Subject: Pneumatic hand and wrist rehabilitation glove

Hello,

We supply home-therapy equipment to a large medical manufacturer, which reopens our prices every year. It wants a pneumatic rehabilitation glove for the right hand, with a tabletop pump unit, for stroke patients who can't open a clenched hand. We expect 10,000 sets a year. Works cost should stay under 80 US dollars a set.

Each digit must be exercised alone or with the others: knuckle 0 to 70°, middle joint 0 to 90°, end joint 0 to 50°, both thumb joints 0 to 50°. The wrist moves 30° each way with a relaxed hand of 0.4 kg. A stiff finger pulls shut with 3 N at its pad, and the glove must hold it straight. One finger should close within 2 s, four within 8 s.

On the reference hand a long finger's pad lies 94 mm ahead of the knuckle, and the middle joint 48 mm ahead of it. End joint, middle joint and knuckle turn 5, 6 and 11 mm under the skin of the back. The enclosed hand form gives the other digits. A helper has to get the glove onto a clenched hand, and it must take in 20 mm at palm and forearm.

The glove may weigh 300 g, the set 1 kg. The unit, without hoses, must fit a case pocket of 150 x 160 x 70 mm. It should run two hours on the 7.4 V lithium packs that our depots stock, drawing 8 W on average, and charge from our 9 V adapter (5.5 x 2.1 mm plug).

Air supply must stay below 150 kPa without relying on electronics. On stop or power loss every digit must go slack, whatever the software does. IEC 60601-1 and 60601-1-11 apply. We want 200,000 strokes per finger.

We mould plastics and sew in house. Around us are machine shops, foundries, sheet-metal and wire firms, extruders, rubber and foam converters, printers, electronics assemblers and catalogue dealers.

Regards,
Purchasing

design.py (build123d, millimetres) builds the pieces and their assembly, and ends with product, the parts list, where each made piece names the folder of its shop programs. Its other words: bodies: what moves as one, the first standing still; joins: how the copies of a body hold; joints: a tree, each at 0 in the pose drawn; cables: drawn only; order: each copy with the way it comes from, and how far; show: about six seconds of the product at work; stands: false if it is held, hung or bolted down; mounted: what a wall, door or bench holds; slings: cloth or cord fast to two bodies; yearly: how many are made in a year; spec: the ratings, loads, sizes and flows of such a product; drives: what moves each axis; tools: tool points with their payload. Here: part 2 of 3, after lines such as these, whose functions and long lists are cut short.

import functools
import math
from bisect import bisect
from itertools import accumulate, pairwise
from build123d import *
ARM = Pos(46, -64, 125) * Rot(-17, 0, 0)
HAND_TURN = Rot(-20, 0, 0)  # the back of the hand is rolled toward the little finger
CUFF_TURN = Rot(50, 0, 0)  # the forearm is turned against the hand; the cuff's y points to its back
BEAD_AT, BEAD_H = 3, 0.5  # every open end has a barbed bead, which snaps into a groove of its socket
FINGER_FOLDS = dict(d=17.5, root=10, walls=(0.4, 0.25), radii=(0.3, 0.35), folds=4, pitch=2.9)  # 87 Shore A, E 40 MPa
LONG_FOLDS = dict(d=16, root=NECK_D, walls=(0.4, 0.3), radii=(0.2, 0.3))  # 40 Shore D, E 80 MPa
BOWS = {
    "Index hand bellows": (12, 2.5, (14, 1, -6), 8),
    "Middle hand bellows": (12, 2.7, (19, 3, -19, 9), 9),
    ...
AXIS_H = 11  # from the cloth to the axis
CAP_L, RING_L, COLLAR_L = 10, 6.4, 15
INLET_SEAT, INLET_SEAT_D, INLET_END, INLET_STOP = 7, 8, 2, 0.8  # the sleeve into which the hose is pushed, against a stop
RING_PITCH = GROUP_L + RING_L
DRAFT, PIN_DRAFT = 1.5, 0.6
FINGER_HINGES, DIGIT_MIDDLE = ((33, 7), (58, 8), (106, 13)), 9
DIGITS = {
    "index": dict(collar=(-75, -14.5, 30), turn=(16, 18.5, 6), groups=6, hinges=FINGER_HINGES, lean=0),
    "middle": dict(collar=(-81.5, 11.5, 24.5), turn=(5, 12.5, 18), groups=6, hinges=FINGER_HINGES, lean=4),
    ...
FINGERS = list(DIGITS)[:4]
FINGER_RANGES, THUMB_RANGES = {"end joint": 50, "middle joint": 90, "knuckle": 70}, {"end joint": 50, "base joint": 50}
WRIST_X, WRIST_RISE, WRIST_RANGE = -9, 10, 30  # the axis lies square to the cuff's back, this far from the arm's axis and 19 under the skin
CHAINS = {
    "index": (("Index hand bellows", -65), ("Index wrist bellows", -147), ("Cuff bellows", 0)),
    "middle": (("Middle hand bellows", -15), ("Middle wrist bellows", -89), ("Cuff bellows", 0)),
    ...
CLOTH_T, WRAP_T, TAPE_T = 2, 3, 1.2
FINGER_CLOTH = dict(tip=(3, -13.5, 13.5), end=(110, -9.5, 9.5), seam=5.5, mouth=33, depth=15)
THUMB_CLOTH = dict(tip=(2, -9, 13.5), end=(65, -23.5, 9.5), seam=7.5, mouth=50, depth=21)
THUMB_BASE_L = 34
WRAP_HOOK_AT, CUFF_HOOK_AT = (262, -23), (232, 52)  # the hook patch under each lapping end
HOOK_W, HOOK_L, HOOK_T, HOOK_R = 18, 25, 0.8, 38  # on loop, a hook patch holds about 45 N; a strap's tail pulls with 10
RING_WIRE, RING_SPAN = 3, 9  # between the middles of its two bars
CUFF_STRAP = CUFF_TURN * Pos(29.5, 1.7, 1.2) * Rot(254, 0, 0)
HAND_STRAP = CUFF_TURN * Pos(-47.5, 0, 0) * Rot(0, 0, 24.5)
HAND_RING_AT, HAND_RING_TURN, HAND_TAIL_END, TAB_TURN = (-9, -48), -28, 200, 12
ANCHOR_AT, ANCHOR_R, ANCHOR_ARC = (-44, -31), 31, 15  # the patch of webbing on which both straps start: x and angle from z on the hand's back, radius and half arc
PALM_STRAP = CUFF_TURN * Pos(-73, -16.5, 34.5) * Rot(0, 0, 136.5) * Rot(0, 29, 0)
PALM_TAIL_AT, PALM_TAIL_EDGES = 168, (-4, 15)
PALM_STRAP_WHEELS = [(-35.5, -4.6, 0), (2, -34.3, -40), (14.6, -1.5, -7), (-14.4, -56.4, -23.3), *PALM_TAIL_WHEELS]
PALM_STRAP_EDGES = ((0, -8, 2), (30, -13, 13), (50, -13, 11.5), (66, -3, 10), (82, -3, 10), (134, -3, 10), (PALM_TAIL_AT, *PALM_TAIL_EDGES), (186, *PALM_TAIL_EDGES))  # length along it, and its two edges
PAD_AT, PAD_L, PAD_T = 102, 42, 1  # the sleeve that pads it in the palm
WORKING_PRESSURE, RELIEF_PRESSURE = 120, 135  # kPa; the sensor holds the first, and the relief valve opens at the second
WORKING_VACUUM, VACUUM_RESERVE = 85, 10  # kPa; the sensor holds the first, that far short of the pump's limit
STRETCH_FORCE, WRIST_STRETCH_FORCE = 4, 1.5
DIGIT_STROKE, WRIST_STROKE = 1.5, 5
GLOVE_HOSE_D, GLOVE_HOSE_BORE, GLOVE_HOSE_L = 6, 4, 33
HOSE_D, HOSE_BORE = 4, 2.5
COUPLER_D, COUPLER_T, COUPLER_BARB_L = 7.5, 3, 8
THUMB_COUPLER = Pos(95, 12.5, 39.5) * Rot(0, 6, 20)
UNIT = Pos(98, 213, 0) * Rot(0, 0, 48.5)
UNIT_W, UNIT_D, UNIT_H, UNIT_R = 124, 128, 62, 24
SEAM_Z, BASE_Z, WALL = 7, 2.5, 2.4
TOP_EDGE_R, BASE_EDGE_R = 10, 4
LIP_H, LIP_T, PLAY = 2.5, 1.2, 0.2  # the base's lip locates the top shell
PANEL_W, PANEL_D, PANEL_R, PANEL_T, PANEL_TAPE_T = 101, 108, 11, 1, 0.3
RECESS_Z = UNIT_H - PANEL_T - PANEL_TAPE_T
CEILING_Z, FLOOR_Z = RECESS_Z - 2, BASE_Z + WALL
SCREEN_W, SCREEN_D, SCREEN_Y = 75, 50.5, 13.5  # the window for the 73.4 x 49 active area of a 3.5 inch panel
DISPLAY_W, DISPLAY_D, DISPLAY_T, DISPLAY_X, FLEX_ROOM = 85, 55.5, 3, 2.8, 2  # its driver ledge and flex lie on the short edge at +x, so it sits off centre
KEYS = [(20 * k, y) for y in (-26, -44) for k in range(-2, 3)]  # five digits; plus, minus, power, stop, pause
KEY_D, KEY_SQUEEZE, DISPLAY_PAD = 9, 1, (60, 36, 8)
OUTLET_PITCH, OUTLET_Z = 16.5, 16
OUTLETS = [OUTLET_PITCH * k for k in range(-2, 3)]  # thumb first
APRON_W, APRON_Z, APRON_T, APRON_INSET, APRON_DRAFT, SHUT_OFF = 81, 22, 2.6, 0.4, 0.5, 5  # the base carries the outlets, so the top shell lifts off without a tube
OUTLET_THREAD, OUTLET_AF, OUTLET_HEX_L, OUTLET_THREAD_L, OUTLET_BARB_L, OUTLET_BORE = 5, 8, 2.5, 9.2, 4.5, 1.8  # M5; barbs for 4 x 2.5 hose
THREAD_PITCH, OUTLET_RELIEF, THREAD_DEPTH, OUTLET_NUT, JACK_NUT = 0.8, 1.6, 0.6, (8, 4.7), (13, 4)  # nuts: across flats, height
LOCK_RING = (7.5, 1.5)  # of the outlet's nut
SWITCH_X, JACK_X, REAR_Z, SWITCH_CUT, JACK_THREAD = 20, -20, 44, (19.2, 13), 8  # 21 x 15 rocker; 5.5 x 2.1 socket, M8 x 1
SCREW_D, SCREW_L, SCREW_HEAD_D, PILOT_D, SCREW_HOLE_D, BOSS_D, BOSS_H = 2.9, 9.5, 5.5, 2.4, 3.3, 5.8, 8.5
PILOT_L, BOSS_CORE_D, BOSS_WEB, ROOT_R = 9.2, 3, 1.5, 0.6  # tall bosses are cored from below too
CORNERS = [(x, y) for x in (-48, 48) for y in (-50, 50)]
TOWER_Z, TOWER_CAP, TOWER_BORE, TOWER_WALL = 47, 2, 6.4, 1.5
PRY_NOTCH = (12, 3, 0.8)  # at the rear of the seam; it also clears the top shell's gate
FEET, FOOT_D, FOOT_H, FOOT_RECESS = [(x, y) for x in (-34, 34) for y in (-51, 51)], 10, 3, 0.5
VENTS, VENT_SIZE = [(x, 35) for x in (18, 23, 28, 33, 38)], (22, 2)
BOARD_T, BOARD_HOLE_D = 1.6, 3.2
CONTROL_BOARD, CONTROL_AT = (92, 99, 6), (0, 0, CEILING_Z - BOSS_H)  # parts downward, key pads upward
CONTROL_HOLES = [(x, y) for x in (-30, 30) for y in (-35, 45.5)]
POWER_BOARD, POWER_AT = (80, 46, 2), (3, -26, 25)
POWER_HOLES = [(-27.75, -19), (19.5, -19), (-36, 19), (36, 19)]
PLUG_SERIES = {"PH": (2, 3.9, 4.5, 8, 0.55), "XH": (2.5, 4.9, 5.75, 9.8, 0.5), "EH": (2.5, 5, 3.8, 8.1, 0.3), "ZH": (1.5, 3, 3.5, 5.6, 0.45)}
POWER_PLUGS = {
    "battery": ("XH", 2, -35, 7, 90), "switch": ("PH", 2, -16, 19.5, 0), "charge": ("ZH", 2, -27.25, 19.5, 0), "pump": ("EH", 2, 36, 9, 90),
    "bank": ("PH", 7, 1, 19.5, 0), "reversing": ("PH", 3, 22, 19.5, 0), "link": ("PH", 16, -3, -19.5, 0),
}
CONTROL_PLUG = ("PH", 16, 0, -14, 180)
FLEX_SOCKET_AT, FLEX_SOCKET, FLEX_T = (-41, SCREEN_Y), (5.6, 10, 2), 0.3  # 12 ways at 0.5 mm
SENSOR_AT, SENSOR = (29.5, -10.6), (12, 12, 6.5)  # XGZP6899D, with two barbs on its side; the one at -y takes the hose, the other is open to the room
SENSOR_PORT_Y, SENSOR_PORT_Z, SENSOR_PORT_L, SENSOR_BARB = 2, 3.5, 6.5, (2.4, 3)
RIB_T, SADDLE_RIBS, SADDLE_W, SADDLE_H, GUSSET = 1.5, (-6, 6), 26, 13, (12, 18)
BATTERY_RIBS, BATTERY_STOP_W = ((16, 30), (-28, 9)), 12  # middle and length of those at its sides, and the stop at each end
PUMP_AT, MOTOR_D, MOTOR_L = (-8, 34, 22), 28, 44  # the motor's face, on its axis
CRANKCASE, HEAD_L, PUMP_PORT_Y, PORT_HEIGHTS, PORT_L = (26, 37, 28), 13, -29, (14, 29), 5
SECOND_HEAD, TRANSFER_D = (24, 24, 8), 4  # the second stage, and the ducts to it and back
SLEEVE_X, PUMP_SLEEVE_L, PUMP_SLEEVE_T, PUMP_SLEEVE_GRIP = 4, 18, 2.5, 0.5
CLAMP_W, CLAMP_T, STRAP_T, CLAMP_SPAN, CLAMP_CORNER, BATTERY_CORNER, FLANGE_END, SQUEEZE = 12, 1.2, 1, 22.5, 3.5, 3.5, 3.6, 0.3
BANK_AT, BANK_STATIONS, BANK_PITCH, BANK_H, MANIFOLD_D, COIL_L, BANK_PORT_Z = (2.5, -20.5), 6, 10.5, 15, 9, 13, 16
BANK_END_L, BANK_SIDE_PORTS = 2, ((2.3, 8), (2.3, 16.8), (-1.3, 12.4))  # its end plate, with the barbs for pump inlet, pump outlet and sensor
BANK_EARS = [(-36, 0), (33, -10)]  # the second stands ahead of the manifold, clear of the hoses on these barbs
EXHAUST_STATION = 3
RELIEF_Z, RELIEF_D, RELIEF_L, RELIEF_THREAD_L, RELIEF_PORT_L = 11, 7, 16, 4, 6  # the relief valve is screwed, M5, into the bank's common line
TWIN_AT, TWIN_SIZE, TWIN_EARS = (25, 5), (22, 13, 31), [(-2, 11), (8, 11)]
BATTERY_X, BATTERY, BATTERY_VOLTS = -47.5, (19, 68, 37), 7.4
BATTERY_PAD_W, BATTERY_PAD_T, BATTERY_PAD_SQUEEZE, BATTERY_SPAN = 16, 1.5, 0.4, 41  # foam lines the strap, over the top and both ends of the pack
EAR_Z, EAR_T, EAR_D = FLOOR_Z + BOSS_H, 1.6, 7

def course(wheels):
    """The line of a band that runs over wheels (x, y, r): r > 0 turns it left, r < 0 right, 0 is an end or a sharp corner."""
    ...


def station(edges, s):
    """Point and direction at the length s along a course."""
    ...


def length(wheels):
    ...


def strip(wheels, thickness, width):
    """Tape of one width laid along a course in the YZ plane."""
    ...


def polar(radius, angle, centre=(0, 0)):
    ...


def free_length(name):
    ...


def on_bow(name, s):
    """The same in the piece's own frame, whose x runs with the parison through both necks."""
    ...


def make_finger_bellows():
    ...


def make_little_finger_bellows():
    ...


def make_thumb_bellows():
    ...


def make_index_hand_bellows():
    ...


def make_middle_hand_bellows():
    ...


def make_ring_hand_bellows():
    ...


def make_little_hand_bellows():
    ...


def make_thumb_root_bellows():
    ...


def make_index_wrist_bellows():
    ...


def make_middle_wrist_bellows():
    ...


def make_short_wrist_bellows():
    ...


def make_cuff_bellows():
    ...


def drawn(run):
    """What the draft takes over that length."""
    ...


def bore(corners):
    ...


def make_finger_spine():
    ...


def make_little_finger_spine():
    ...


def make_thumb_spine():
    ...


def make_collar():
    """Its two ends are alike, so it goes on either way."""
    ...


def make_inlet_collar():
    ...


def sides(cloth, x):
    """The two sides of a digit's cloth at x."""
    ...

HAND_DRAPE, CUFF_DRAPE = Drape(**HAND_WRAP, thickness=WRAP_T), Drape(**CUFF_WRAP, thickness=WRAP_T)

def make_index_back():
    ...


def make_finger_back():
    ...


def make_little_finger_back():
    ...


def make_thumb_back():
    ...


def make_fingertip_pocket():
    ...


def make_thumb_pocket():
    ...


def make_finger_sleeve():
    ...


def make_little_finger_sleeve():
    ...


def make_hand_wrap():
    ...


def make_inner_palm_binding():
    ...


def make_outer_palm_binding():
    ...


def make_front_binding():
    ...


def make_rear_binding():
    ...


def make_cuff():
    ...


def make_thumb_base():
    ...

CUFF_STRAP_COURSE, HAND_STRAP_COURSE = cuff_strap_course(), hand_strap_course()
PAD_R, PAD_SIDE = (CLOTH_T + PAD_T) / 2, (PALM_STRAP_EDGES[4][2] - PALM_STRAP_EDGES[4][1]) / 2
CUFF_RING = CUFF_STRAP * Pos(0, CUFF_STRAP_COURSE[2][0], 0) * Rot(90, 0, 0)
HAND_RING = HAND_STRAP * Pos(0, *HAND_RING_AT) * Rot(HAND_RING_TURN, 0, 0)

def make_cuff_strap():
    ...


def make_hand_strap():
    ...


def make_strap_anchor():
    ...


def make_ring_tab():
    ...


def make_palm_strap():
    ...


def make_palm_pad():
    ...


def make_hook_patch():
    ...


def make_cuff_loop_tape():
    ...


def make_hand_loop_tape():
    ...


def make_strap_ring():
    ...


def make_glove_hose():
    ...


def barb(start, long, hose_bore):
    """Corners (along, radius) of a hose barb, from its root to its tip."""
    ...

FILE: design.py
def make_coupler():
    """Origin where the glove hose ends."""
    with BuildPart() as coupler:
        with BuildSketch():
            big, small = barb(0, -COUPLER_BARB_L, GLOVE_HOSE_BORE), barb(COUPLER_T, COUPLER_BARB_L, HOSE_BORE)
            Polygon((-COUPLER_BARB_L, 1.3), *reversed(big), (0, COUPLER_D / 2), (COUPLER_T, COUPLER_D / 2), *small, (small[-1][0], 0.8), (0, 0.8), align=None)
        revolve(axis=Axis.X)
    return coupler.part


# ================================================================ where the glove's pieces lie, in the arm frame
def collar_x(digit):
    return CAP_L + DIGITS[digit]["groups"] * RING_PITCH - RING_L + COLLAR_L / 2


def digit_frame(digit):
    spread, droop, roll = DIGITS[digit]["turn"]
    return Pos(DIGITS[digit]["collar"]) * Rot(0, 0, spread) * Rot(0, -droop, 0) * Rot(-roll, 0, 0) * Pos(-collar_x(digit), 0, -AXIS_H)


def under(point):
    """The place on the outside of the hand wrap or the cuff that lies under a point."""
    frame, drape = (HAND_TURN, HAND_DRAPE) if point.X < 0 else (CUFF_TURN, CUFF_DRAPE)
    local = (frame.inverse() * Pos(point)).position
    s = min(range(int(drape.length)), key=lambda s: (drape.at(s, local.X) - local).length)
    return frame * drape.place(s, local.X) * Pos(0, 0, WRAP_T / 2)


@functools.cache
def chain(digit):
    """The places of a chain's collars, from the knuckle to the inlet, and of the long bellows between them. Each collar stands upright on the cloth."""
    holders, folds = [digit_frame(digit) * Pos(collar_x(digit), 0, AXIS_H)], []
    for name, roll in CHAINS[digit]:
        folds.append(holders[-1] * Pos(COLLAR_L / 2, 0, 0) * Rot(roll, 0, 0) * on_bow(name, 0).inverse())
        end = folds[-1] * on_bow(name, free_length(name) + COLLAR_L / 2)
        ahead, up = end.x_axis.direction, under(end.position).z_axis.direction
        holders.append(Plane(end.position, x_dir=ahead, z_dir=up - ahead * up.dot(ahead)).location)
    return holders, folds


def collars(digit):
    return chain(digit)[0]


def long_place(digit, k):
    return ARM * chain(digit)[1][k]


def along(digit, x, z=0):
    return ARM * digit_frame(digit) * Pos(x, 0, z)


def cap_place(digit):
    """Where a digit's cap, spine and tube have their origin."""
    return along(digit, CAP_L, AXIS_H)


def on_band(frame, wheels, s, x=0, left=0):
    """The place at the length s along a band: z runs along it, y points to its right."""
    at, towards = station(course(wheels), s)
    return ARM * frame * Pos(x, at.X, at.Y) * Rot(math.degrees(math.atan2(towards.Y, towards.X)) - 90, 0, 0) * Pos(0, -left, 0)


def under_end(frame, wheels, thickness, before, x=0):
    """The place of a hook patch inside the last curve of a band, with its middle that far before the end."""
    side = math.copysign(1, wheels[-2][2])
    return on_band(frame, wheels, length(wheels) - before, x, side * (thickness + HOOK_T) / 2) * Rot(90 - 90 * side, 0, 0)


UNDER_WRAP = Pos(0, 0, -(WRAP_T + HOOK_T) / 2) * Rot(90, 0, 0)
HOOKS = {
    "Cuff strap": under_end(CUFF_STRAP, CUFF_STRAP_COURSE, TAPE_T, 14),
    "Hand strap": under_end(HAND_STRAP, HAND_STRAP_COURSE, TAPE_T, 14),
    "Palm strap": under_end(PALM_STRAP, PALM_STRAP_WHEELS, CLOTH_T, 13, sum(PALM_TAIL_EDGES) / 2),
    "Cuff": ARM * CUFF_TURN * CUFF_DRAPE.place(*CUFF_HOOK_AT) * UNDER_WRAP,
    "Hand wrap": ARM * HAND_TURN * HAND_DRAPE.place(*WRAP_HOOK_AT) * UNDER_WRAP,
}
PAD = on_band(PALM_STRAP, PALM_STRAP_WHEELS, PAD_AT, PALM_STRAP_EDGES[4][1] + PAD_SIDE) * Plane(x_dir=(0, 0, 1), z_dir=(0, -1, 0), origin=(0, 0, 0)).location


def anchor_place():
    seat = under(Vector(ANCHOR_AT[0], *polar(ANCHOR_R, 90 - ANCHOR_AT[1])))
    up = seat.z_axis.direction
    return ARM * Plane(seat.position, x_dir=Vector(1, 0, 0) - up * up.X, z_dir=up).location * Pos(0, 0, TAPE_T / 2)


def hose_place(digit):
    return ARM * collars(digit)[-1] * Pos(COLLAR_L / 2 - INLET_SEAT, 0, 0)


def coupler_place(digit):
    return ARM * THUMB_COUPLER if digit == "thumb" else hose_place(digit) * Pos(GLOVE_HOSE_L, 0, 0)


# ================================================================ pump unit
def plan(inset, z):
    """The unit's outline at height z, inset from its drafted outside."""
    less = inset + drawn(abs(z - SEAM_Z))
    with BuildSketch(Plane.XY.offset(z)) as sketch:
        RectangleRounded(UNIT_W - 2 * less, UNIT_D - 2 * less, UNIT_R - less)
    return sketch.sketch


def tub(inset, z, radius):
    """A solid from the seam to z, with a round edge there."""
    with BuildPart() as solid:
        extrude(plan(inset, SEAM_Z), amount=abs(z - SEAM_Z), dir=(0, 0, z - SEAM_Z), taper=DRAFT)
        fillet(solid.edges().group_by(Axis.Z)[-1 if z > SEAM_Z else 0], radius)
    return solid.part


def post(places, root, tip, d, draft=PIN_DRAFT):
    """Round posts or core pins from root to tip, d across at the tip."""
    wide = d / 2 + abs(tip - root) * math.tan(math.radians(draft))
    return [Solid.make_cone(wide, d / 2, abs(tip - root), Plane((x, y, root), z_dir=(0, 0, tip - root))) for x, y in places]


def pillar(places, root, tip, d):
    """Posts that blend into the wall that they stand on."""
    high = abs(tip - root)
    wide = d / 2 + high * math.tan(math.radians(PIN_DRAFT))
    with BuildPart() as one:
        with BuildSketch(Plane.XZ) as section:
            Polygon((0, -0.2), (wide + ROOT_R + 0.1, -0.2), (wide + ROOT_R + 0.1, 0), (wide, 0), (d / 2, high), (0, high), align=None)
            fillet(section.vertices().sort_by_distance((wide, 0, 0))[0], ROOT_R)
        revolve(axis=Axis.Z)
    return [Plane((x, y, root), z_dir=(0, 0, tip - root)) * one.part for x, y in places]


def bosses(places, root, tip, deep=PILOT_L):
    """Bosses for tapping screws."""
    add(pillar(places, root, tip, BOSS_D))
    add(post(places, tip, tip + math.copysign(deep, root - tip), PILOT_D - 2 * deep * math.tan(math.radians(PIN_DRAFT))), mode=Mode.SUBTRACT)


def rib(x, y, wide, deep, top):
    with BuildPart() as web:
        with BuildSketch(Plane.XY.offset(FLOOR_Z)):
            with Locations((x, y)):
                Rectangle(wide, deep)
        extrude(amount=top - FLOOR_Z, taper=PIN_DRAFT)
        with Locations((x, y, FLOOR_Z - 0.1)):
            Box(wide + 3 * ROOT_R, deep + 3 * ROOT_R, 0.2)
        fillet(web.faces().filter_by(Plane.XY).sort_by(Axis.Z)[1].inner_wires()[0].edges(), ROOT_R)
    return web.part


APRON_LEAN = (OUTLET_Z - SEAM_Z) * math.tan(math.radians(APRON_DRAFT))


def on_apron(x):
    """An outlet's seat, with z pointing out of the apron."""
    return Pos(x, APRON_INSET + APRON_LEAN - UNIT_D / 2, OUTLET_Z) * Rot(90, 0, 0)


def on_rear(x):
    """A place on the rear wall, with z pointing out of it."""
    return Pos(x, UNIT_D / 2 - drawn(REAR_Z - SEAM_Z), REAR_Z) * Rot(DRAFT - 90, 0, 0)


def apron_room(play=0.0):
    """The apron's outline, drawn through the front wall."""
    high = APRON_Z - SEAM_Z
    with BuildPart() as room:
        with BuildSketch(Plane.XZ.offset(UNIT_D / 2 - 2 * WALL)) as front:
            with Locations((0, SEAM_Z)):
                Trapezoid(APRON_W + 2 * (play + high * math.tan(math.radians(SHUT_OFF))), high + play, 90 - SHUT_OFF, align=(Align.CENTER, Align.MIN))
            fillet(front.vertices().group_by(Axis.Y)[-1], 2 + play)
        extrude(amount=3 * WALL)
    return room.part


def wall_holes(side, reach=10):
    """The holes of the apron (-1) or the rear wall (1), as pins that reach that far out of it."""
    with BuildPart() as pins:
        with BuildSketch(Plane.XZ.offset(-side * (UNIT_D / 2 - 5))):
            if side < 0:
                with Locations(*[(x, OUTLET_Z) for x in OUTLETS]):
                    Circle(OUTLET_THREAD / 2 + PLAY)
            else:
                with Locations((JACK_X, REAR_Z)):
                    Circle(JACK_THREAD / 2 + PLAY)
                with Locations((SWITCH_X, REAR_Z)):
                    Rectangle(*SWITCH_CUT)
        extrude(amount=-side * (5 + reach))
    return pins.part


def shift(places, at):
    return [(at[0] + x, at[1] + y) for x, y in places]


def top_room():
    return tub(WALL, CEILING_Z, TOP_EDGE_R - WALL - 0.5)


def make_top_shell():
    with BuildPart() as shell:
        add(tub(0, UNIT_H, TOP_EDGE_R))
        add(top_room(), mode=Mode.SUBTRACT)
        with BuildSketch(Plane.XY.offset(RECESS_Z)):
            RectangleRounded(PANEL_W + 2 * PLAY, PANEL_D + 2 * PLAY, PANEL_R + PLAY)
        extrude(amount=UNIT_H - RECESS_Z, taper=-DRAFT, mode=Mode.SUBTRACT)
        bosses(CORNERS, CEILING_Z + ROOT_R, TOWER_Z, deep=RECESS_Z - BOSS_WEB - TOWER_Z)
        bosses(shift(CONTROL_HOLES, CONTROL_AT), CEILING_Z, CONTROL_AT[2])
        with BuildSketch(Plane.XY.offset(RECESS_Z)):
            with Locations((DISPLAY_X + FLEX_ROOM / 2, SCREEN_Y)):
                RectangleRounded(DISPLAY_W + 4 * PLAY + FLEX_ROOM, DISPLAY_D + 4 * PLAY, 0.6)
        extrude(amount=CEILING_Z - 2 * ROOT_R - RECESS_Z, taper=-PIN_DRAFT, mode=Mode.SUBTRACT)
        add([apron_room(PLAY), wall_holes(1)], mode=Mode.SUBTRACT)
    return shell.part


CLAMP_AT = (SLEEVE_X, PUMP_AT[1], PUMP_AT[2])
CLAMP_HOLES = [(0, -CLAMP_SPAN), (0, CLAMP_SPAN)]
BATTERY_HOLES = [(0, -BATTERY_SPAN), (0, BATTERY_SPAN)]
SADDLE_R = MOTOR_D / 2 + PUMP_SLEEVE_T - SQUEEZE


def base_room():
    """The inside of the base, with the vents under the motor."""
    with BuildPart() as room:
        add(tub(WALL + PLAY + LIP_T, FLOOR_Z, 1.5))
        with BuildSketch(Plane.XY.offset(BASE_Z)):
            with Locations(*VENTS):
                SlotOverall(*VENT_SIZE, rotation=90)
        extrude(amount=WALL, taper=-DRAFT)
    return room.part


def pry_notch():
    return Pos(0, UNIT_D / 2 - WALL + PRY_NOTCH[1] / 2, SEAM_Z - PRY_NOTCH[2]) * block(*PRY_NOTCH)


TALL_BOSSES = ((shift(CLAMP_HOLES, CLAMP_AT), PUMP_AT[2]), (shift(POWER_HOLES, POWER_AT), POWER_AT[2]))


def bores_from_below():
    cores = [pin for places, top in TALL_BOSSES for pin in post(places, BASE_Z, top - PILOT_L - BOSS_WEB, BOSS_CORE_D)]
    return cores + post(CORNERS, BASE_Z, TOWER_Z - TOWER_CAP, TOWER_BORE) + post(CORNERS, TOWER_Z - TOWER_CAP, TOWER_Z, SCREW_HOLE_D)

def make_base():
    with BuildPart() as base:
        add(tub(0, BASE_Z, BASE_EDGE_R))
        add(base_room(), mode=Mode.SUBTRACT)
        extrude(plan(WALL + PLAY, SEAM_Z) - plan(WALL + PLAY + LIP_T, SEAM_Z), amount=LIP_H, taper=3)
        with BuildPart() as apron:
            extrude(plan(APRON_INSET, SEAM_Z) - plan(APRON_INSET + APRON_T, SEAM_Z), amount=APRON_Z - SEAM_Z, taper=APRON_DRAFT)
            add(apron_room(), mode=Mode.INTERSECT)
            add(wall_holes(-1), mode=Mode.SUBTRACT)
        add(pillar(CORNERS, FLOOR_Z, TOWER_Z, TOWER_BORE + 2 * TOWER_WALL))
        with BuildPart() as saddle:
            add([rib(SLEEVE_X + dx, PUMP_AT[1], RIB_T, SADDLE_W, SADDLE_H) for dx in SADDLE_RIBS] + [rib(SLEEVE_X, PUMP_AT[1], RIB_T, 2 * CLAMP_SPAN, SADDLE_H)])
            with Locations(Pos(CLAMP_AT) * Rot(0, 90, 0)):
                Cylinder(SADDLE_R, PUMP_SLEEVE_L, mode=Mode.SUBTRACT)
        add([rib(x, y, GUSSET[0], RIB_T, GUSSET[1]) for x, y in shift(CLAMP_HOLES, CLAMP_AT)])
        add([rib(BATTERY_X + side * ((BATTERY[0] + RIB_T) / 2 + PLAY), y, RIB_T, long, EAR_Z) for side in (-1, 1) for y, long in BATTERY_RIBS])
        stop_y, tower_y = (BATTERY[1] + RIB_T) / 2 + PLAY, CORNERS[-1][1] - TOWER_BORE / 2 - TOWER_WALL / 2
        for side in (-1, 1):
            add([rib(BATTERY_X, side * stop_y, BATTERY_STOP_W, RIB_T, EAR_Z), rib(BATTERY_X, side * (stop_y + tower_y) / 2, RIB_T, tower_y - stop_y, EAR_Z)])
        for places, top in TALL_BOSSES:
            bosses(places, FLOOR_Z, top)
        bosses(shift(BANK_EARS, BANK_AT) + shift(TWIN_EARS, TWIN_AT) + shift(BATTERY_HOLES, (BATTERY_X, 0)), FLOOR_Z, EAR_Z)
        add([*bores_from_below(), pry_notch(), *post(FEET, BASE_Z, BASE_Z + FOOT_RECESS, FOOT_D + 3 * PLAY, draft=10)], mode=Mode.SUBTRACT)
    return base.part


def make_face_panel():
    with BuildPart() as face:
        with BuildSketch():
            RectangleRounded(PANEL_W, PANEL_D, PANEL_R)
        extrude(amount=PANEL_T)
    return face.part


def make_panel_tape():
    with BuildPart() as tape:
        with BuildSketch():
            RectangleRounded(PANEL_W, PANEL_D, PANEL_R)
            with Locations((0, SCREEN_Y)):
                RectangleRounded(SCREEN_W, SCREEN_D, 1, mode=Mode.SUBTRACT)
        extrude(amount=PANEL_TAPE_T)
    return tape.part


def block(wide, deep, high, radius=0.0):
    with BuildPart() as part:
        with BuildSketch():
            RectangleRounded(wide, deep, radius) if radius else Rectangle(wide, deep)
        extrude(amount=high)
    return part.part


def make_display():
    return block(DISPLAY_W, DISPLAY_D, DISPLAY_T)


def make_display_pad():
    return block(*DISPLAY_PAD, 2)


def make_key_pad():
    """Conductive foam that carries a key's sensing pad up to the face."""
    with BuildPart() as pad:
        Cylinder(KEY_D / 2, BOSS_H + KEY_SQUEEZE, align=(Align.CENTER, Align.CENTER, Align.MIN))
    return pad.part


def outlet_profile():
    """Corners (z, radius) of the two turned ends; z = 0 bears on the wall."""
    r, end = OUTLET_THREAD / 2, -OUTLET_THREAD_L
    inner = [(0, r - THREAD_DEPTH), (-OUTLET_RELIEF, r - THREAD_DEPTH), (-OUTLET_RELIEF, r), (end + THREAD_DEPTH, r), (end, r - THREAD_DEPTH), *barb(end, -OUTLET_BARB_L, HOSE_BORE)]
    return inner, barb(OUTLET_HEX_L, OUTLET_BARB_L, HOSE_BORE)


def make_outlet():
    inner, outer = outlet_profile()
    with BuildPart() as fitting:
        with BuildSketch():
            RegularPolygon(OUTLET_AF / 2, 6, major_radius=False)
        extrude(amount=OUTLET_HEX_L)
        with BuildSketch(Plane.XZ):
            Polygon((0, inner[-1][0]), *[(r, z) for z, r in inner[::-1] + outer], (0, outer[-1][0]), align=None)
        revolve(axis=Axis.Z)
        Cylinder(OUTLET_BORE / 2, 40, mode=Mode.SUBTRACT)
    return fitting.part


def bare_board(size, holes):
    with BuildPart() as board:
        with BuildSketch():
            RectangleRounded(*size)
            with Locations(*holes):
                Circle(BOARD_HOLE_D / 2, mode=Mode.SUBTRACT)
        extrude(amount=BOARD_T)
    return board.part


def make_control_board():
    return bare_board(CONTROL_BOARD, CONTROL_HOLES)


def make_power_board():
    return bare_board(POWER_BOARD, POWER_HOLES)


def jst_plug(series, ways, *_):
    """A plug in its keyed socket."""
    pitch, ends, deep, high, _ = PLUG_SERIES[series]
    wide = (ways - 1) * pitch + ends
    with BuildPart() as plug:
        add(block(wide, deep, high - 2))
        add(block(wide - 0.6, deep - 1, high))
    return plug.part


def make_battery_plug():
    return jst_plug(*POWER_PLUGS["battery"])


def make_switch_plug():
    return jst_plug(*POWER_PLUGS["switch"])


def make_charge_plug():
    return jst_plug(*POWER_PLUGS["charge"])


def make_pump_plug():
    return jst_plug(*POWER_PLUGS["pump"])


def make_three_way_plug():
    return jst_plug(*POWER_PLUGS["reversing"])


def make_seven_way_plug():
    return jst_plug(*POWER_PLUGS["bank"])


def make_link_plug():
    return jst_plug(*CONTROL_PLUG)


def make_flex_socket():
    return block(*FLEX_SOCKET)


def port(at, way):
    """A barbed port of a bought unit."""
    with BuildPart() as spout:
        with BuildSketch():
            Polygon((0, 0.7), *barb(0, PORT_L, HOSE_BORE), (PORT_L, 0.7), align=None)
        revolve(axis=Axis.X)
    return Plane(at, x_dir=way, z_dir=(0, 0, 1)) * spout.part


def ears(places, toward):
    """The screw lugs of a bought unit; toward gives the way from each to the unit."""
    with BuildPart() as lugs:
        with BuildSketch(Plane.XY.offset(EAR_Z)):
            for at, way in zip(places, toward):
                with Locations(Pos(at) * Rot(0, 0, way)):
                    Circle(EAR_D / 2)
                    Rectangle(5.5, EAR_D, align=(Align.MIN, Align.CENTER))
                    Circle(SCREW_HOLE_D / 2, mode=Mode.SUBTRACT)
        extrude(amount=EAR_T)
    return lugs.part


def make_pressure_sensor():
    root, (neck, crest) = SENSOR[0] / 2, SENSOR_BARB
    middle, tip = root + SENSOR_PORT_L / 2, root + SENSOR_PORT_L
    spout = bore([(root, neck / 2), (middle, neck / 2), (middle, crest / 2), (tip, neck / 2)]) - bore([(root, neck / 4), (tip, neck / 4)])
    with BuildPart() as sensor:
        add(block(*SENSOR, 0.8))
        with Locations(*[(0, side * SENSOR_PORT_Y, SENSOR_PORT_Z) for side in (-1, 1)]):
            add(spout)
    return sensor.part


def make_pump():
    """Two-stage rod-type diaphragm pump: motor along +x, crankcase, the head with the ports toward -y, and the second head opposite."""
    wide, deep, high = CRANKCASE
    with BuildPart() as pump:
        with BuildSketch(Plane.YZ):
            Circle(MOTOR_D / 2)
        extrude(amount=MOTOR_L)
        with BuildSketch(Plane.YZ.offset(MOTOR_L)):
            Circle(4.5)
            with Locations((-10, 0), (10, 0)):
                Rectangle(0.6, 2.8)
        extrude(amount=3)
        with BuildSketch(Plane.YZ):
            with Locations((MOTOR_D / 2 + 1 - deep / 2, 0)):
                RectangleRounded(deep, high + 1, 3)
        extrude(amount=-wide)
        with BuildSketch(Plane.XZ.offset(deep - MOTOR_D / 2 - 3)):
            with Locations((-wide / 2, 0)):
                RectangleRounded(wide, high + 1, 3)
        extrude(amount=HEAD_L)
        with BuildSketch(Plane.XZ.offset(deep - MOTOR_D / 2 - 3 + HEAD_L)):
            with Locations((-wide / 2, 0)):
                with GridLocations(wide - 7, high - 6, 2, 2):
                    Circle(2)
        extrude(amount=1.2)
        with BuildSketch(Plane.XZ.offset(-MOTOR_D / 2 - 1)):
            with Locations((-wide / 2, 0)):
                RectangleRounded(*SECOND_HEAD[:2], 3)
        extrude(amount=-SECOND_HEAD[2])
        with BuildSketch(Plane.XZ.offset(-MOTOR_D / 2 - SECOND_HEAD[2])):
            with Locations(*[(1 - wide, z - PUMP_AT[2]) for z in PORT_HEIGHTS]):
                Circle(TRANSFER_D / 2)
        extrude(amount=deep + HEAD_L)
        add([port((0, PUMP_PORT_Y, z - PUMP_AT[2]), (1, 0, 0)) for z in PORT_HEIGHTS])
    return pump.part


def make_pump_sleeve():
    with BuildPart() as ring:
        with BuildSketch(Plane.YZ):
            Circle(MOTOR_D / 2 + PUMP_SLEEVE_T)
            Circle(MOTOR_D / 2 - PUMP_SLEEVE_GRIP, mode=Mode.SUBTRACT)
        extrude(amount=PUMP_SLEEVE_L / 2, both=True)
    return ring.part


def hat(thickness, span, side, crown):
    """The course of a strap with a screwed flange at each end, which turns up at side and runs over the crown's wheels."""
    r, z = 1.5 * thickness, thickness / 2
    return [(span + FLANGE_END, z, 0), (side + r, z + r, -r), *crown, (-side - r, z + r, -r), (-span - FLANGE_END, z, 0)]


CLAMP_R = SADDLE_R + CLAMP_T / 2
BATTERY_LINING = BATTERY_PAD_T - BATTERY_PAD_SQUEEZE + STRAP_T / 2
BATTERY_SIDE, BATTERY_TOP = BATTERY[1] / 2 + BATTERY_LINING, FLOOR_Z + BATTERY[2] + BATTERY_LINING - EAR_Z
CLAMP_COURSE = hat(CLAMP_T, CLAMP_SPAN, CLAMP_R, [(way * (CLAMP_R - CLAMP_CORNER), CLAMP_R - CLAMP_CORNER, CLAMP_CORNER) for way in (1, -1)])
BATTERY_COURSE = hat(STRAP_T, BATTERY_SPAN, BATTERY_SIDE, [(way * (BATTERY_SIDE - BATTERY_CORNER), BATTERY_TOP - BATTERY_CORNER, BATTERY_CORNER) for way in (1, -1)])
PAD_CORNER = BATTERY_CORNER - (STRAP_T + BATTERY_PAD_T) / 2
BATTERY_PAD_COURSE = [(BATTERY_COURSE[2][0] + PAD_CORNER, STRAP_T, 0), *((y, z, PAD_CORNER) for y, z, _ in BATTERY_COURSE[2:4]), (BATTERY_COURSE[3][0] - PAD_CORNER, STRAP_T, 0)]


def steel_strap(wheels, thickness, holes):
    with BuildPart() as strap:
        add(strip(wheels, thickness, CLAMP_W))
        with Locations(*holes):
            Cylinder(SCREW_HOLE_D / 2, 4 * thickness, mode=Mode.SUBTRACT)
    return strap.part


def make_pump_clamp():
    return steel_strap(CLAMP_COURSE, CLAMP_T, CLAMP_HOLES)


def make_battery_strap():
    return steel_strap(BATTERY_COURSE, STRAP_T, BATTERY_HOLES)


def make_battery():
    wide, long, high = BATTERY
    with BuildPart() as pack:
        with BuildSketch(Plane.XZ):
            with Locations((0, high / 2)):
                RectangleRounded(wide, high, wide / 2 - 2)
        extrude(amount=long / 2, both=True)
        fillet(pack.edges().group_by(Axis.Y)[0] + pack.edges().group_by(Axis.Y)[-1], 1.5)
    return pack.part


def make_battery_pad():
    return strip(BATTERY_PAD_COURSE, BATTERY_PAD_T, BATTERY_PAD_W)


BANK_W = BANK_STATIONS * BANK_PITCH
STATIONS = [(k - (BANK_STATIONS - 1) / 2) * BANK_PITCH for k in range(BANK_STATIONS)]
DIGIT_STATIONS = STATIONS[:EXHAUST_STATION] + STATIONS[EXHAUST_STATION + 1:]
RELIEF_SEAT = Pos(STATIONS[EXHAUST_STATION], -MANIFOLD_D / 2, RELIEF_Z) * Rot(90, 0, 0)


def make_valve_bank():
    with BuildPart() as bank:
        with Locations((BANK_END_L / 2, 0, FLOOR_Z + BANK_H / 2)):
            Box(BANK_W + BANK_END_L, MANIFOLD_D, BANK_H)
        with Locations(*[(x, (MANIFOLD_D + COIL_L) / 2, FLOOR_Z + BANK_H / 2) for x in STATIONS]):
            Box(BANK_PITCH - 1, COIL_L, BANK_H - 2)
        add(ears(BANK_EARS, (0, 90)))
        with Locations((STATIONS[EXHAUST_STATION], 0, FLOOR_Z + BANK_H)):
            Cylinder(1, 6, mode=Mode.SUBTRACT)  # the port to the room
        with Locations(RELIEF_SEAT):
            Hole(OUTLET_THREAD / 2, RELIEF_PORT_L)
        add([port((x, -MANIFOLD_D / 2, BANK_PORT_Z), (0, -1, 0)) for x in DIGIT_STATIONS])
        add([port((BANK_W / 2 + BANK_END_L, y, z), (1, 0, 0)) for y, z in BANK_SIDE_PORTS])
    return bank.part


def make_relief_valve():
    """z = 0 is its seal; it blows off through its end."""
    with BuildPart() as valve:
        with BuildSketch():
            RegularPolygon(RELIEF_D / 2, 6, major_radius=False)
        extrude(amount=RELIEF_L / 3)
        Cylinder(RELIEF_D / 2 - PLAY, RELIEF_L, align=(Align.CENTER, Align.CENTER, Align.MIN))
        Cylinder(OUTLET_THREAD / 2, RELIEF_THREAD_L, align=(Align.CENTER, Align.CENTER, Align.MAX))
        with Locations((0, 0, RELIEF_L), (0, 0, -RELIEF_THREAD_L)):
            Cylinder(1, RELIEF_THREAD_L, mode=Mode.SUBTRACT)
    return valve.part


def make_reversing_valves():
    long, deep, high = TWIN_SIZE
    with BuildPart() as twin:
        with Locations((0, 0, FLOOR_Z + high / 2)):
            Box(long, deep - 2, high)
        with Locations(*[(2, 0, z) for z in PORT_HEIGHTS]):
            Box(long - 6, deep, 12)
        add(ears(TWIN_EARS, (-90, -90)))
        add([port((way * long / 2, 0, z), (way, 0, 0)) for z in PORT_HEIGHTS for way in (-1, 1)])
        with Locations(*[Pos(-8.5, 1 - deep / 2, z) * Rot(90, 0, 0) for z in PORT_HEIGHTS]):
            Cylinder(1, 6, mode=Mode.SUBTRACT)  # the ports to the room
    return twin.part


# ================================================================ standard parts, to their catalogue sizes
def make_screw():
    with BuildPart() as screw:
        with BuildSketch(Plane.XZ):
            Polygon((0, -SCREW_L), (0.3, -SCREW_L), (SCREW_D / 2, 2.3 - SCREW_L), (SCREW_D / 2, 0), (SCREW_HEAD_D / 2, 0), (SCREW_HEAD_D / 2, 1.4), (1.8, 2.4), (0, 2.4), align=None)
        revolve(axis=Axis.Z)
        with BuildSketch(Plane.XY.offset(2.4)):
            Rectangle(3, 0.7)
            Rectangle(0.7, 3)
        extrude(amount=-1.3, mode=Mode.SUBTRACT)
    return screw.part


def hex_nut(thread, flats, high):
    with BuildPart() as nut:
        with BuildSketch():
            RegularPolygon(flats / 2, 6, major_radius=False)
            Circle(thread / 2, mode=Mode.SUBTRACT)
        extrude(amount=high)
    return nut.part


def make_outlet_nut():
    with BuildPart() as nut:
        add(hex_nut(OUTLET_THREAD, *OUTLET_NUT))
        with BuildSketch(Plane.XY.offset(OUTLET_NUT[1])):
            Circle(LOCK_RING[0] / 2)
            Circle(OUTLET_THREAD / 2, mode=Mode.SUBTRACT)
        extrude(amount=LOCK_RING[1])
    return nut.part


def make_socket_nut():
    return hex_nut(JACK_THREAD, *JACK_NUT)


def make_charging_socket():
    with BuildPart() as jack:
        with BuildSketch(Plane.XZ):
            Polygon((0, -13), (3.25, -13), (3.25, -8), (JACK_THREAD / 2, -8), (JACK_THREAD / 2, 0), (5, 0), (5, 2), (2.85, 2), (2.85, -7), (1, -7), (1, 1), (0, 1), align=None)
        revolve(axis=Axis.Z)
    return jack.part


def make_power_switch():
    with BuildPart() as switch:
        add(block(21, 15, 2))
        with Locations((0, 0, -5.5)):
            Box(19, 12.7, 11)
        with Locations((-3.5, 0, -14), (3.5, 0, -14)):
            Box(0.8, 4.8, 6.2)
        with BuildSketch(Plane.XZ):
            Polygon((-8.3, 2), (8.3, 2), (8.3, 5.1), (-8.3, 3.1), align=None)
            for way in (-1, 1):
                Polygon(*[(way * x, z) for x, z in ((9.4, -WALL - 0.1), (9.4, -8), (10.1, -WALL - 0.1))][::way], align=None)
        extrude(amount=5, both=True)
    return switch.part


def make_foot():
    with BuildPart() as pad:
        with Locations((0, 0, -FOOT_H / 2)):
            Cone(4.2, FOOT_D / 2, FOOT_H)
    return pad.part


# ================================================================ where the unit's pieces lie
CONTROL = UNIT * Pos(CONTROL_AT) * Rot(0, 180, 0)
POWER = UNIT * Pos(POWER_AT)


def plug_place(board, plug):
    *_, x, y, turn = plug
    return board * Pos(x, y, BOARD_T) * Rot(0, 0, turn)


SCREWS = {
    "pump": [UNIT * Pos(*at, PUMP_AT[2] + CLAMP_T) for at in shift(CLAMP_HOLES, CLAMP_AT)],
    "battery": [UNIT * Pos(*at, EAR_Z + STRAP_T) for at in shift(BATTERY_HOLES, (BATTERY_X, 0))],
    "valves": [UNIT * Pos(*at, EAR_Z + EAR_T) for at in shift(BANK_EARS, BANK_AT) + shift(TWIN_EARS, TWIN_AT)],
    "power board": [POWER * Pos(*at, BOARD_T) for at in POWER_HOLES],
    "control board": [CONTROL * Pos(*at, BOARD_T) for at in CONTROL_HOLES],
    "case": [UNIT * Pos(*at, TOWER_Z - TOWER_CAP) * Rot(180, 0, 0) for at in CORNERS],
}


if __name__ == "__main__":
    finger_spine, collar, inlet_collar = make_finger_spine(), make_collar(), make_inlet_collar()
    finger_bellows, short_bellows, cuff_bellows = make_finger_bellows(), make_short_wrist_bellows(), make_cuff_bellows()
    plain_back, fingertip_pocket, finger_sleeve = make_finger_back(), make_fingertip_pocket(), make_finger_sleeve()
    strap_ring, glove_hose, coupler, outlet, outlet_nut = make_strap_ring(), make_glove_hose(), make_coupler(), make_outlet(), make_outlet_nut()
    hook_patch, screw, rubber_foot, key_pad, link_plug = make_hook_patch(), make_screw(), make_foot(), make_key_pad(), make_link_plug()
    assembly = Compound(children=[
        ARM * CUFF_TURN * make_cuff(),  # Cuff-1
        ARM * CUFF_TURN * make_front_binding(),  # Front binding-1
        ARM * CUFF_TURN * make_rear_binding(),  # Rear binding-1
        ARM * HAND_TURN * make_hand_wrap(),  # Hand wrap-1
        ARM * HAND_TURN * make_inner_palm_binding(),  # Inner palm binding-1
        ARM * HAND_TURN * make_outer_palm_binding(),  # Outer palm binding-1
        along("index", 0) * make_index_back(),  # Index back-1
        *[along(d, 0) * plain_back for d in ("middle", "ring")],  # Finger back
        along("little", 0) * make_little_finger_back(),  # Little finger back-1
        *[along(d, 0) * fingertip_pocket for d in FINGERS],  # Fingertip pocket
        *[along(d, 0) * finger_sleeve for d in FINGERS[:3]],  # Finger sleeve
        along("little", 0) * make_little_finger_sleeve(),  # Little finger sleeve-1
        along("thumb", THUMB_CLOTH["end"][0] + THUMB_BASE_L / 2) * make_thumb_base(),  # Thumb base-1
        along("thumb", 0) * make_thumb_back(),  # Thumb back-1
        along("thumb", 0) * make_thumb_pocket(),  # Thumb pocket-1
        ARM * CUFF_STRAP * make_cuff_strap(),  # Cuff strap-1
        anchor_place() * make_strap_anchor(),  # Strap anchor-1
        ARM * HAND_STRAP * make_hand_strap(),  # Hand strap-1
        ARM * CUFF_STRAP * make_cuff_loop_tape(),  # Cuff loop tape-1
        ARM * HAND_STRAP * make_hand_loop_tape(),  # Hand loop tape-1
        ARM * PALM_STRAP * make_palm_strap(),  # Palm strap-1
        PAD * make_palm_pad(),  # Palm pad-1
        *[place * hook_patch for place in HOOKS.values()],  # Hook patch
        ARM * HAND_RING * Pos(0, RING_SPAN / 2, 0) * Rot(TAB_TURN, 0, 0) * make_ring_tab(),  # Ring tab-1
        *[ARM * place * strap_ring for place in (CUFF_RING, HAND_RING)],  # Strap ring
        *[cap_place(d) * finger_spine for d in FINGERS[:3]],  # Finger spine
        cap_place("little") * make_little_finger_spine(),  # Little finger spine-1
        cap_place("thumb") * make_thumb_spine(),  # Thumb spine-1
        *[cap_place(d) * finger_bellows for d in FINGERS[:3]],  # Finger bellows
        cap_place("little") * make_little_finger_bellows(),  # Little finger bellows-1
        cap_place("thumb") * make_thumb_bellows(),  # Thumb bellows-1
        *[ARM * place * collar for d in DIGITS for place in collars(d)[:-1]],  # Collar
        *[ARM * collars(d)[-1] * inlet_collar for d in DIGITS],  # Inlet collar
        long_place("index", 0) * make_index_hand_bellows(),  # Index hand bellows-1
        long_place("middle", 0) * make_middle_hand_bellows(),  # Middle hand bellows-1
        long_place("ring", 0) * make_ring_hand_bellows(),  # Ring hand bellows-1
        long_place("little", 0) * make_little_hand_bellows(),  # Little hand bellows-1
        long_place("thumb", 0) * make_thumb_root_bellows(),  # Thumb root bellows-1
        long_place("index", 1) * make_index_wrist_bellows(),  # Index wrist bellows-1
        long_place("middle", 1) * make_middle_wrist_bellows(),  # Middle wrist bellows-1
        *[long_place(d, 1) * short_bellows for d in FINGERS[2:]],  # Short wrist bellows
        *[long_place(d, 2) * cuff_bellows for d in FINGERS],  # Cuff bellows
        *[hose_place(d) * glove_hose for d in FINGERS],  # Glove hose
        *[coupler_place(d) * coupler for d in DIGITS],  # Coupler
        UNIT * make_base(),  # Base-1
        UNIT * make_top_shell(),  # Top shell-1
        UNIT * Pos(0, 0, RECESS_Z) * make_panel_tape(),  # Panel tape-1
        UNIT * Pos(0, 0, UNIT_H - PANEL_T) * make_face_panel(),  # Face panel-1
        UNIT * Pos(DISPLAY_X, SCREEN_Y, RECESS_Z - DISPLAY_T) * make_display(),  # Display-1
        UNIT * Pos(DISPLAY_X, SCREEN_Y, CONTROL_AT[2]) * make_display_pad(),  # Display pad-1
        *[UNIT * Pos(x, y, CONTROL_AT[2]) * key_pad for x, y in KEYS],  # Key pad
        CONTROL * make_control_board(),  # Control board-1
        POWER * make_power_board(),  # Power board-1
        plug_place(POWER, POWER_PLUGS["battery"]) * make_battery_plug(),  # Battery plug-1
        plug_place(POWER, POWER_PLUGS["switch"]) * make_switch_plug(),  # Switch plug-1
        plug_place(POWER, POWER_PLUGS["charge"]) * make_charge_plug(),  # Charge plug-1
        plug_place(POWER, POWER_PLUGS["pump"]) * make_pump_plug(),  # Pump plug-1
        plug_place(POWER, POWER_PLUGS["reversing"]) * make_three_way_plug(),  # Three-way plug-1
        plug_place(POWER, POWER_PLUGS["bank"]) * make_seven_way_plug(),  # Seven-way plug-1
        *[place * link_plug for place in (plug_place(POWER, POWER_PLUGS["link"]), plug_place(CONTROL, CONTROL_PLUG))],  # Link plug
        CONTROL * Pos(*FLEX_SOCKET_AT, BOARD_T) * make_flex_socket(),  # Flex socket-1
        POWER * Pos(*SENSOR_AT, BOARD_T) * make_pressure_sensor(),  # Pressure sensor-1
        UNIT * Pos(PUMP_AT) * make_pump(),  # Pump-1
        UNIT * Pos(CLAMP_AT) * make_pump_sleeve(),  # Pump sleeve-1
        UNIT * Pos(CLAMP_AT) * make_pump_clamp(),  # Pump clamp-1
        UNIT * Pos(BANK_AT) * make_valve_bank(),  # Valve bank-1
        UNIT * Pos(BANK_AT) * RELIEF_SEAT * make_relief_valve(),  # Relief valve-1
        UNIT * Pos(TWIN_AT) * make_reversing_valves(),  # Reversing valves-1
        UNIT * Pos(BATTERY_X, 0, FLOOR_Z) * make_battery(),  # Battery-1
        UNIT * Pos(BATTERY_X, 0, EAR_Z) * make_battery_pad(),  # Battery pad-1
        UNIT * Pos(BATTERY_X, 0, EAR_Z) * make_battery_strap(),  # Battery strap-1
        *[UNIT * on_apron(x) * outlet for x in OUTLETS],  # Outlet
        *[UNIT * on_apron(x) * Pos(0, 0, 2 * APRON_LEAN - APRON_T) * Rot(180, 0, 0) * outlet_nut for x in OUTLETS],  # Outlet nut
        UNIT * on_rear(SWITCH_X) * make_power_switch(),  # Power switch-1
        UNIT * on_rear(JACK_X) * make_charging_socket(),  # Charging socket-1
        UNIT * on_rear(JACK_X) * Pos(0, 0, -WALL - JACK_NUT[1]) * make_socket_nut(),  # Socket nut-1
        *[place * screw for places in SCREWS.values() for place in places],  # Screw
        *[UNIT * Pos(x, y, BASE_Z + FOOT_RECESS) * rubber_foot for x, y in FEET],  # Foot
    ])


# ================================================================ the product
def made(names, material, finish, **more):
    return {piece: {"folder": piece.lower().replace(" ", "_"), "material": material, "finish": finish, **more} for piece in names.split(", ")}


def bought(piece, name, material, finish, grams, **more):
    return {piece: {"bought": name, "material": material, "finish": finish, "grams": grams, **more}}


def point(frame, *at):
    return [round(v, 2) for v in (frame * Pos(*at)).position]


def m5(male, frame, start, end):
    return {"male": male, "d": OUTLET_THREAD, "pitch": THREAD_PITCH, "from": point(frame, 0, 0, start), "to": point(frame, 0, 0, end)}


pieces = {
    # SBR foam, sold as neoprene, faced with knit on the digits and with loop on the hand and the cuff; nylon hook and loop tapes; knit bindings and pad; polypropylene webbing
    **made("Index back, Finger back, Little finger back, Thumb back, Fingertip pocket, Finger sleeve, Little finger sleeve, Thumb pocket", "fabric", "#0b43c4 fabric", flexible=True),
    **made("Cuff", "fabric", "#101010 fabric"),
    **made("Hand wrap, Thumb base, Hook patch", "fabric", "#101010 fabric", flexible=True),  # they fold as the wrist and the thumb bend
    **made("Front binding, Rear binding, Inner palm binding, Outer palm binding", "fabric", "#242626 fabric"),
    **made("Cuff strap, Hand strap, Strap anchor, Ring tab, Cuff loop tape, Hand loop tape", "fabric", "#3a3c3a fabric"),
    **made("Palm strap, Palm pad", "fabric", "#1c2cb0 fabric"),
    **made("Finger spine, Little finger spine, Thumb spine", "TPE", "#2430d0 plastic"),
    **made("Collar, Inlet collar", "TPE", "#1e2224 plastic"),
    **made(", ".join(["Finger bellows", "Little finger bellows", "Thumb bellows", *BOWS]), "PP", "#141414 plastic", flexible=True),
    **made("Glove hose", "TPE", "#1a1a1a plastic", tube=GLOVE_HOSE_D),
    **made("Base, Top shell", "ABS", "white plastic"),
    **made("Face panel", "PC", "clear"),
    **made("Panel tape", "PET", "#050505 plastic"),
    **made("Display pad, Battery pad", "foam", "dark grey foam"),
    **made("Control board, Power board", "FR4", "green"),
    **made("Pump sleeve", "rubber NR", "black rubber"),
    **made("Pump clamp, Battery strap", "galvanised steel DX51D", "zinc steel"),
    **made("Outlet", "brass C360", "nickel", threads=[m5(True, Pos(), -OUTLET_RELIEF, -OUTLET_THREAD_L)]),
    **bought("Strap ring", "rectangular strap ring for 20 mm webbing", "acetal (POM)", "black plastic", 0.8),
    **bought("Coupler", "barbed reducing hose coupler, 4 to 2.5 mm bore", "acetal (POM)", "black plastic", 0.3),
    **bought("Display", "TFT colour display 3.5 inch, 320 x 480, SPI, 3.3 V 0.3 W", "glass", "#10182e plastic", 25),
    **bought("Key pad", "conductive foam contact, 9 x 9.5", "foam", "grey foam", 0.1),
    # Each plug is one piece with its socket, and only the socket is soldered
    **bought("Battery plug", "JST XH 2-way plug and socket, 3 A", "PA6", "white plastic", 0.4),
    **bought("Switch plug", "JST PH 2-way plug and socket, 2 A", "PA6", "white plastic", 0.2),
    **bought("Charge plug", "JST ZH 2-way plug and socket, 1 A", "PA6", "white plastic", 0.1),
    **bought("Pump plug", "JST EH 2-way plug and socket, 3 A", "PA6", "white plastic", 0.3),
    **bought("Three-way plug", "JST PH 3-way plug and socket, 2 A", "PA6", "white plastic", 0.3),
    **bought("Seven-way plug", "JST PH 7-way plug and socket, 2 A", "PA6", "white plastic", 0.6),
    **bought("Link plug", "JST PH 16-way plug and socket, 2 A", "PA6", "white plastic", 1.4),
    **bought("Flex socket", "FFC socket, 12 ways at 0.5 mm", "PA6", "white plastic", 0.1),
    **bought("Pressure sensor", "pressure sensor XGZP6899D, -100 to 200 kPa, I2C, 3.3 V", "PPS-GF40", "black plastic", 1.5),
    **bought("Pump", f"two-stage diaphragm air pump with brushed DC motor and suppression capacitors, 7.4 V 6 W, 5 L/min, +150 and -{WORKING_VACUUM + VACUUM_RESERVE} kPa", "steel DC01", "zinc steel", 170),
    **bought("Valve bank", "solenoid valve bank, five digit valves and an exhaust valve, 2/2 open at rest, 7.4 V 0.7 W each", "PBT-GF30", "#d8c890 plastic", 84, threads=[m5(False, RELIEF_SEAT, 0, -RELIEF_PORT_L)]),
    **bought("Relief valve", f"miniature spring-loaded relief valve with sealing washer, M5, set to {RELIEF_PRESSURE} kPa", "brass C360", "nickel", 4, threads=[m5(True, Pos(), 0, -RELIEF_THREAD_L)]),
    **bought("Reversing valves", "twin solenoid valve, 2 x 3/2, 7.4 V 0.7 W each", "PBT-GF30", "#d8c890 plastic", 32),
    # The thermistor works the pack's own protection board, so two leads leave it
    **bought("Battery", "lithium-ion battery pack 2 x 18650, 7.4 V 2.6 Ah, with protection board and thermistor", "PVC", "#2a70c0 plastic", 98),

    "Outlet nut": {"bought": "ISO7040 M5"},
    "Socket nut": {"bought": "ISO4035 M8x1"},
    "Power switch": {"bought": "SWITCH rocker"},
    "Charging socket": {"bought": "JACK 5.5x2.1"},
    "Screw": {"bought": "TAPPING 2.9x9.5"},
    "Foot": {"bought": "FOOT 10x3"},
}

bodies, joins, joints, slings, drives, tools, flows = {"arm": [], "hand": []}, [], [], [], [], [], []
cloth_order, holder_order, pocket_order, chain_order = [], [], [], []
counts = {}


def copy_of(piece, link="arm"):
    """The next copy of a piece, entered in the link that carries it."""
    counts[piece] = counts.get(piece, 0) + 1
    bodies.setdefault(link, []).append(name := f"{piece}-{counts[piece]}")
    return name


def way(frame, *towards):
    return [round(v, 4) for v in ((frame * Pos(*towards)).position - frame.position).normalized()]


def put(copies, frame, *towards, travel=30):
    return {"put": [copies] if isinstance(copies, str) else copies, "from": way(frame, *towards), "travel": travel}


def torque(sizes, lever, kpa, stretch=STRETCH_FORCE):
    """N m at a quarter of the bend. A bellows presses with the section at the middle of its folds, less what it takes to stretch folds, spine and cloth."""
    return round((math.pi / 4 * ((sizes["d"] + sizes["root"]) / 2 - sum(sizes["walls"]) / 2) ** 2 * kpa / 1000 - stretch) * lever / 1000, 2)


over_wrist, thumb_base, wrap, cuff, collar_links, back_of = [], copy_of("Thumb base", "hand"), copy_of("Hand wrap", "hand"), copy_of("Cuff"), {}, {}
for digit, sizes in DIGITS.items():
    frame, finger, little = along(digit, 0), digit != "thumb", "little " * (digit == "little")
    links = [f"{digit} {part}" for part in (("tip", "middle link", "root link") if finger else ("tip", "root link"))] + ["hand"]

    # The chain, from the fingertip to the inlet collar. Spine and collars are fixed on empty; the bellows go in after the last seam, and then the chain is leak tested
    size = f"{little}finger".capitalize() if finger else "Thumb"
    ring_strip, tube = copy_of(f"{size} spine", links[0]), copy_of(f"{size} bellows", links[-2])
    rear_links = collar_links[digit] = ["hand", "hand", "arm", "arm"] if finger else ["hand", "hand"]
    holders = [copy_of("Collar", link) for link in rear_links[:-1]] + [copy_of("Inlet collar", rear_links[-1])]
    folds = [copy_of(kind, link) for (kind, _), link in zip(CHAINS[digit], rear_links[1:])]
    joins += [[tube, ring_strip, "snap"], [tube, holders[0], "snap"], *([fold, holder, "snap"] for fold, pair in zip(folds, pairwise(holders)) for holder in pair)]  # the bead locks, and the grip seals
    holder_order += [put(holder, ARM * place, 0, 0, 1) for holder, place in zip(holders, collars(digit))] + [put(ring_strip, frame, 0, 0, 1)]
    chain_order.append({"put": [tube], "in_place": "threaded"})  # inside a thin sleeve that opens the soft rings, with the cloth folded back at cap and collar; a rod inside it pushes the barb home, wet with alcohol
    chain_order += [put(fold, ARM * place, 0, 0, 1) for fold, place in zip(folds, collars(digit))]  # squeezed short, then each neck is pushed home with a fork
    if finger:  # every glove hose is pushed 7 mm into its collar, 0.5 tight: it holds about 25 N, and the air pushes with 4. The thumb's long hose is among the cables
        hose, hose_end = copy_of("Glove hose"), copy_of("Coupler")
        joins += [[hose, holders[-1], "press"], [hose, hose_end, "press"]]
        chain_order += [put(copy, hose_place(digit), 1, 0, 0, travel=15) for copy in (hose, hose_end)]
        slings.append([folds[1], "arm", "hand"])
        over_wrist.append(folds[1])
    flows.append({"of": "air", "bar": RELIEF_PRESSURE / 100, "in": point(hose_place(digit), -1, 0, 0), "out": point(cap_place(digit), -BEAD_AT, 0, 0)})

    # The cloth under it: the back in one panel, and the palm side, which is overlocked to it once the spine is on
    back_of[digit] = "Index back" if digit == "index" else f"{size} back"
    back = copy_of(back_of[digit], links[-2])
    palm = [copy_of(name, link) for name, link in zip(("Fingertip pocket", f"{size} sleeve") if finger else ("Thumb pocket",), links)]
    root, seats = (wrap, [back, wrap, cuff, cuff]) if finger else (thumb_base, [thumb_base, wrap])
    joins += [[a, b, "sew"] for a, b in ((back, root), *((cloth, back) for cloth in palm), *pairwise(palm), *zip(holders, seats))]
    # The soles of cap and rings are bonded with polyurethane cement over a primer, and the cloth stretches freely between them. The tip seam catches the cap's front edge against peel
    joins += [[ring_strip, back, "glue"], [ring_strip, palm[0], "sew"], [ring_strip, holders[0], "sew"]]
    slings += [[copy, "hand", links[0]] for copy in (back, ring_strip, tube)]
    cloth_order.append(put(back, frame, 0, 0, 1))
    pocket_order += [put(cloth, frame, 0, 0, -1) for cloth in palm]

    # Its hinges are the wearer's joints. Back, spine and tube arch over all of them; at each, the cloth that lies round it flexes
    across = frame * Pos(0, 0, -DIGIT_MIDDLE) * Rot(sizes["lean"], 0, 0) * Pos(0, 0, DIGIT_MIDDLE)
    for k, ((name, reach), (x, depth), cloth) in enumerate(zip((FINGER_RANGES if finger else THUMB_RANGES).items(), sizes["hinges"], [*palm, root])):
        side = sides(FINGER_CLOTH if finger else THUMB_CLOTH, x)[digit not in ("index", "thumb")]
        joints.append({"name": f"{digit} {name}", "type": "hinge", "on": links[k + 1], "moves": links[k], "at": point(across, x, side, -depth), "axis": way(across, 0, -1, 0), "range": [0, reach], "flexes": cloth})
        rated, peak = (torque(FINGER_FOLDS, AXIS_H + depth, kpa) for kpa in (WORKING_PRESSURE, RELIEF_PRESSURE))
        drives.append({"joint": f"{digit} {name}", "by": [cloth, tube] if cloth == root else [tube, cloth], "rated": rated, "peak": peak, "speed": round(reach / DIGIT_STROKE)})
    if finger:  # the tube passes the middle joint on its way to the end joint
        drives[-len(FINGER_RANGES)]["with"] = f"{digit} middle joint"
    tools.append({"on": palm[0], "at": point(frame, 12, 0, -7), "payload_kg": 0.3})  # the tone of a stiff finger, which pulls it shut, as a weight; an estimate

# A fold closes to 1.2 mm. With the hand 30 degrees up, the tightest of these bellows keeps 1.28 a fold at its crests and 1.5 on its axis; 30 degrees down, the longest is 48 mm and still pushes with 3 N
WRIST = ARM * CUFF_TURN * Rot(-90, 0, 0) * Pos(WRIST_X, 0, WRIST_RISE)
wrist_lever = sum((WRIST.inverse() * ARM * place).position.Z for d in FINGERS for place in collars(d)[1:3]) / 2
joints = [*reversed(joints), {"name": "wrist", "type": "hinge", "on": "arm", "moves": "hand", "at": point(WRIST, 0, -30, 0), "axis": way(WRIST, 0, -1, 0), "range": [-WRIST_RANGE, WRIST_RANGE], "flexes": wrap}]
rated, peak = (torque(LONG_FOLDS, wrist_lever, kpa, WRIST_STRETCH_FORCE) for kpa in (WORKING_PRESSURE, RELIEF_PRESSURE))
drives.append({"joint": "wrist", "by": [over_wrist[0], wrap], "rated": rated, "peak": peak, "speed": 2 * WRIST_RANGE / WRIST_STROKE})
palm_bindings = ["Inner palm binding-1", "Outer palm binding-1"]
bodies["hand"] += [*palm_bindings, "Strap anchor-1", "Hand strap-1", "Hand loop tape-1", "Palm strap-1", "Palm pad-1", "Ring tab-1", "Strap ring-2"]
hook_of = {piece: copy_of("Hook patch", "hand" if f"{piece}-1" in bodies["hand"] else "arm") for piece in HOOKS}
# Cuff and hand wrap are not sewn where their ends lap on the palm side, so the glove opens; hook patches close them and hold the straps' free ends
joins += [[f"{a}-1", f"{b}-1", "sew"] for a, others in (
    ("Cuff", "Front binding, Rear binding, Cuff strap"),
    ("Hand wrap", "Front binding, Inner palm binding, Outer palm binding, Thumb base, Strap anchor, Ring tab"),
    ("Strap anchor", "Hand strap, Palm strap"), ("Palm strap", "Palm pad")) for b in others.split(", ")]
loop_of = {"Cuff strap": "Cuff loop tape-1", "Hand strap": "Hand loop tape-1"}
joins += [[patch, f"{piece}-1", "sew"] for piece, patch in (*hook_of.items(), *loop_of.items())]
joins += [["Cuff strap-1", "Strap ring-1", "sew"], ["Ring tab-1", "Strap ring-2", "sew"]]  # each ring hangs in a sewn loop; no thread passes through it


def every(piece, count):
    return [f"{piece}-{k + 1}" for k in range(count)]


def screws(name):
    first = sum(len(SCREWS[n]) for n in list(SCREWS)[:list(SCREWS).index(name)])
    return [f"Screw-{first + k + 1}" for k in range(len(SCREWS[name]))]


control_parts = ["Link plug-2", "Flex socket-1"]
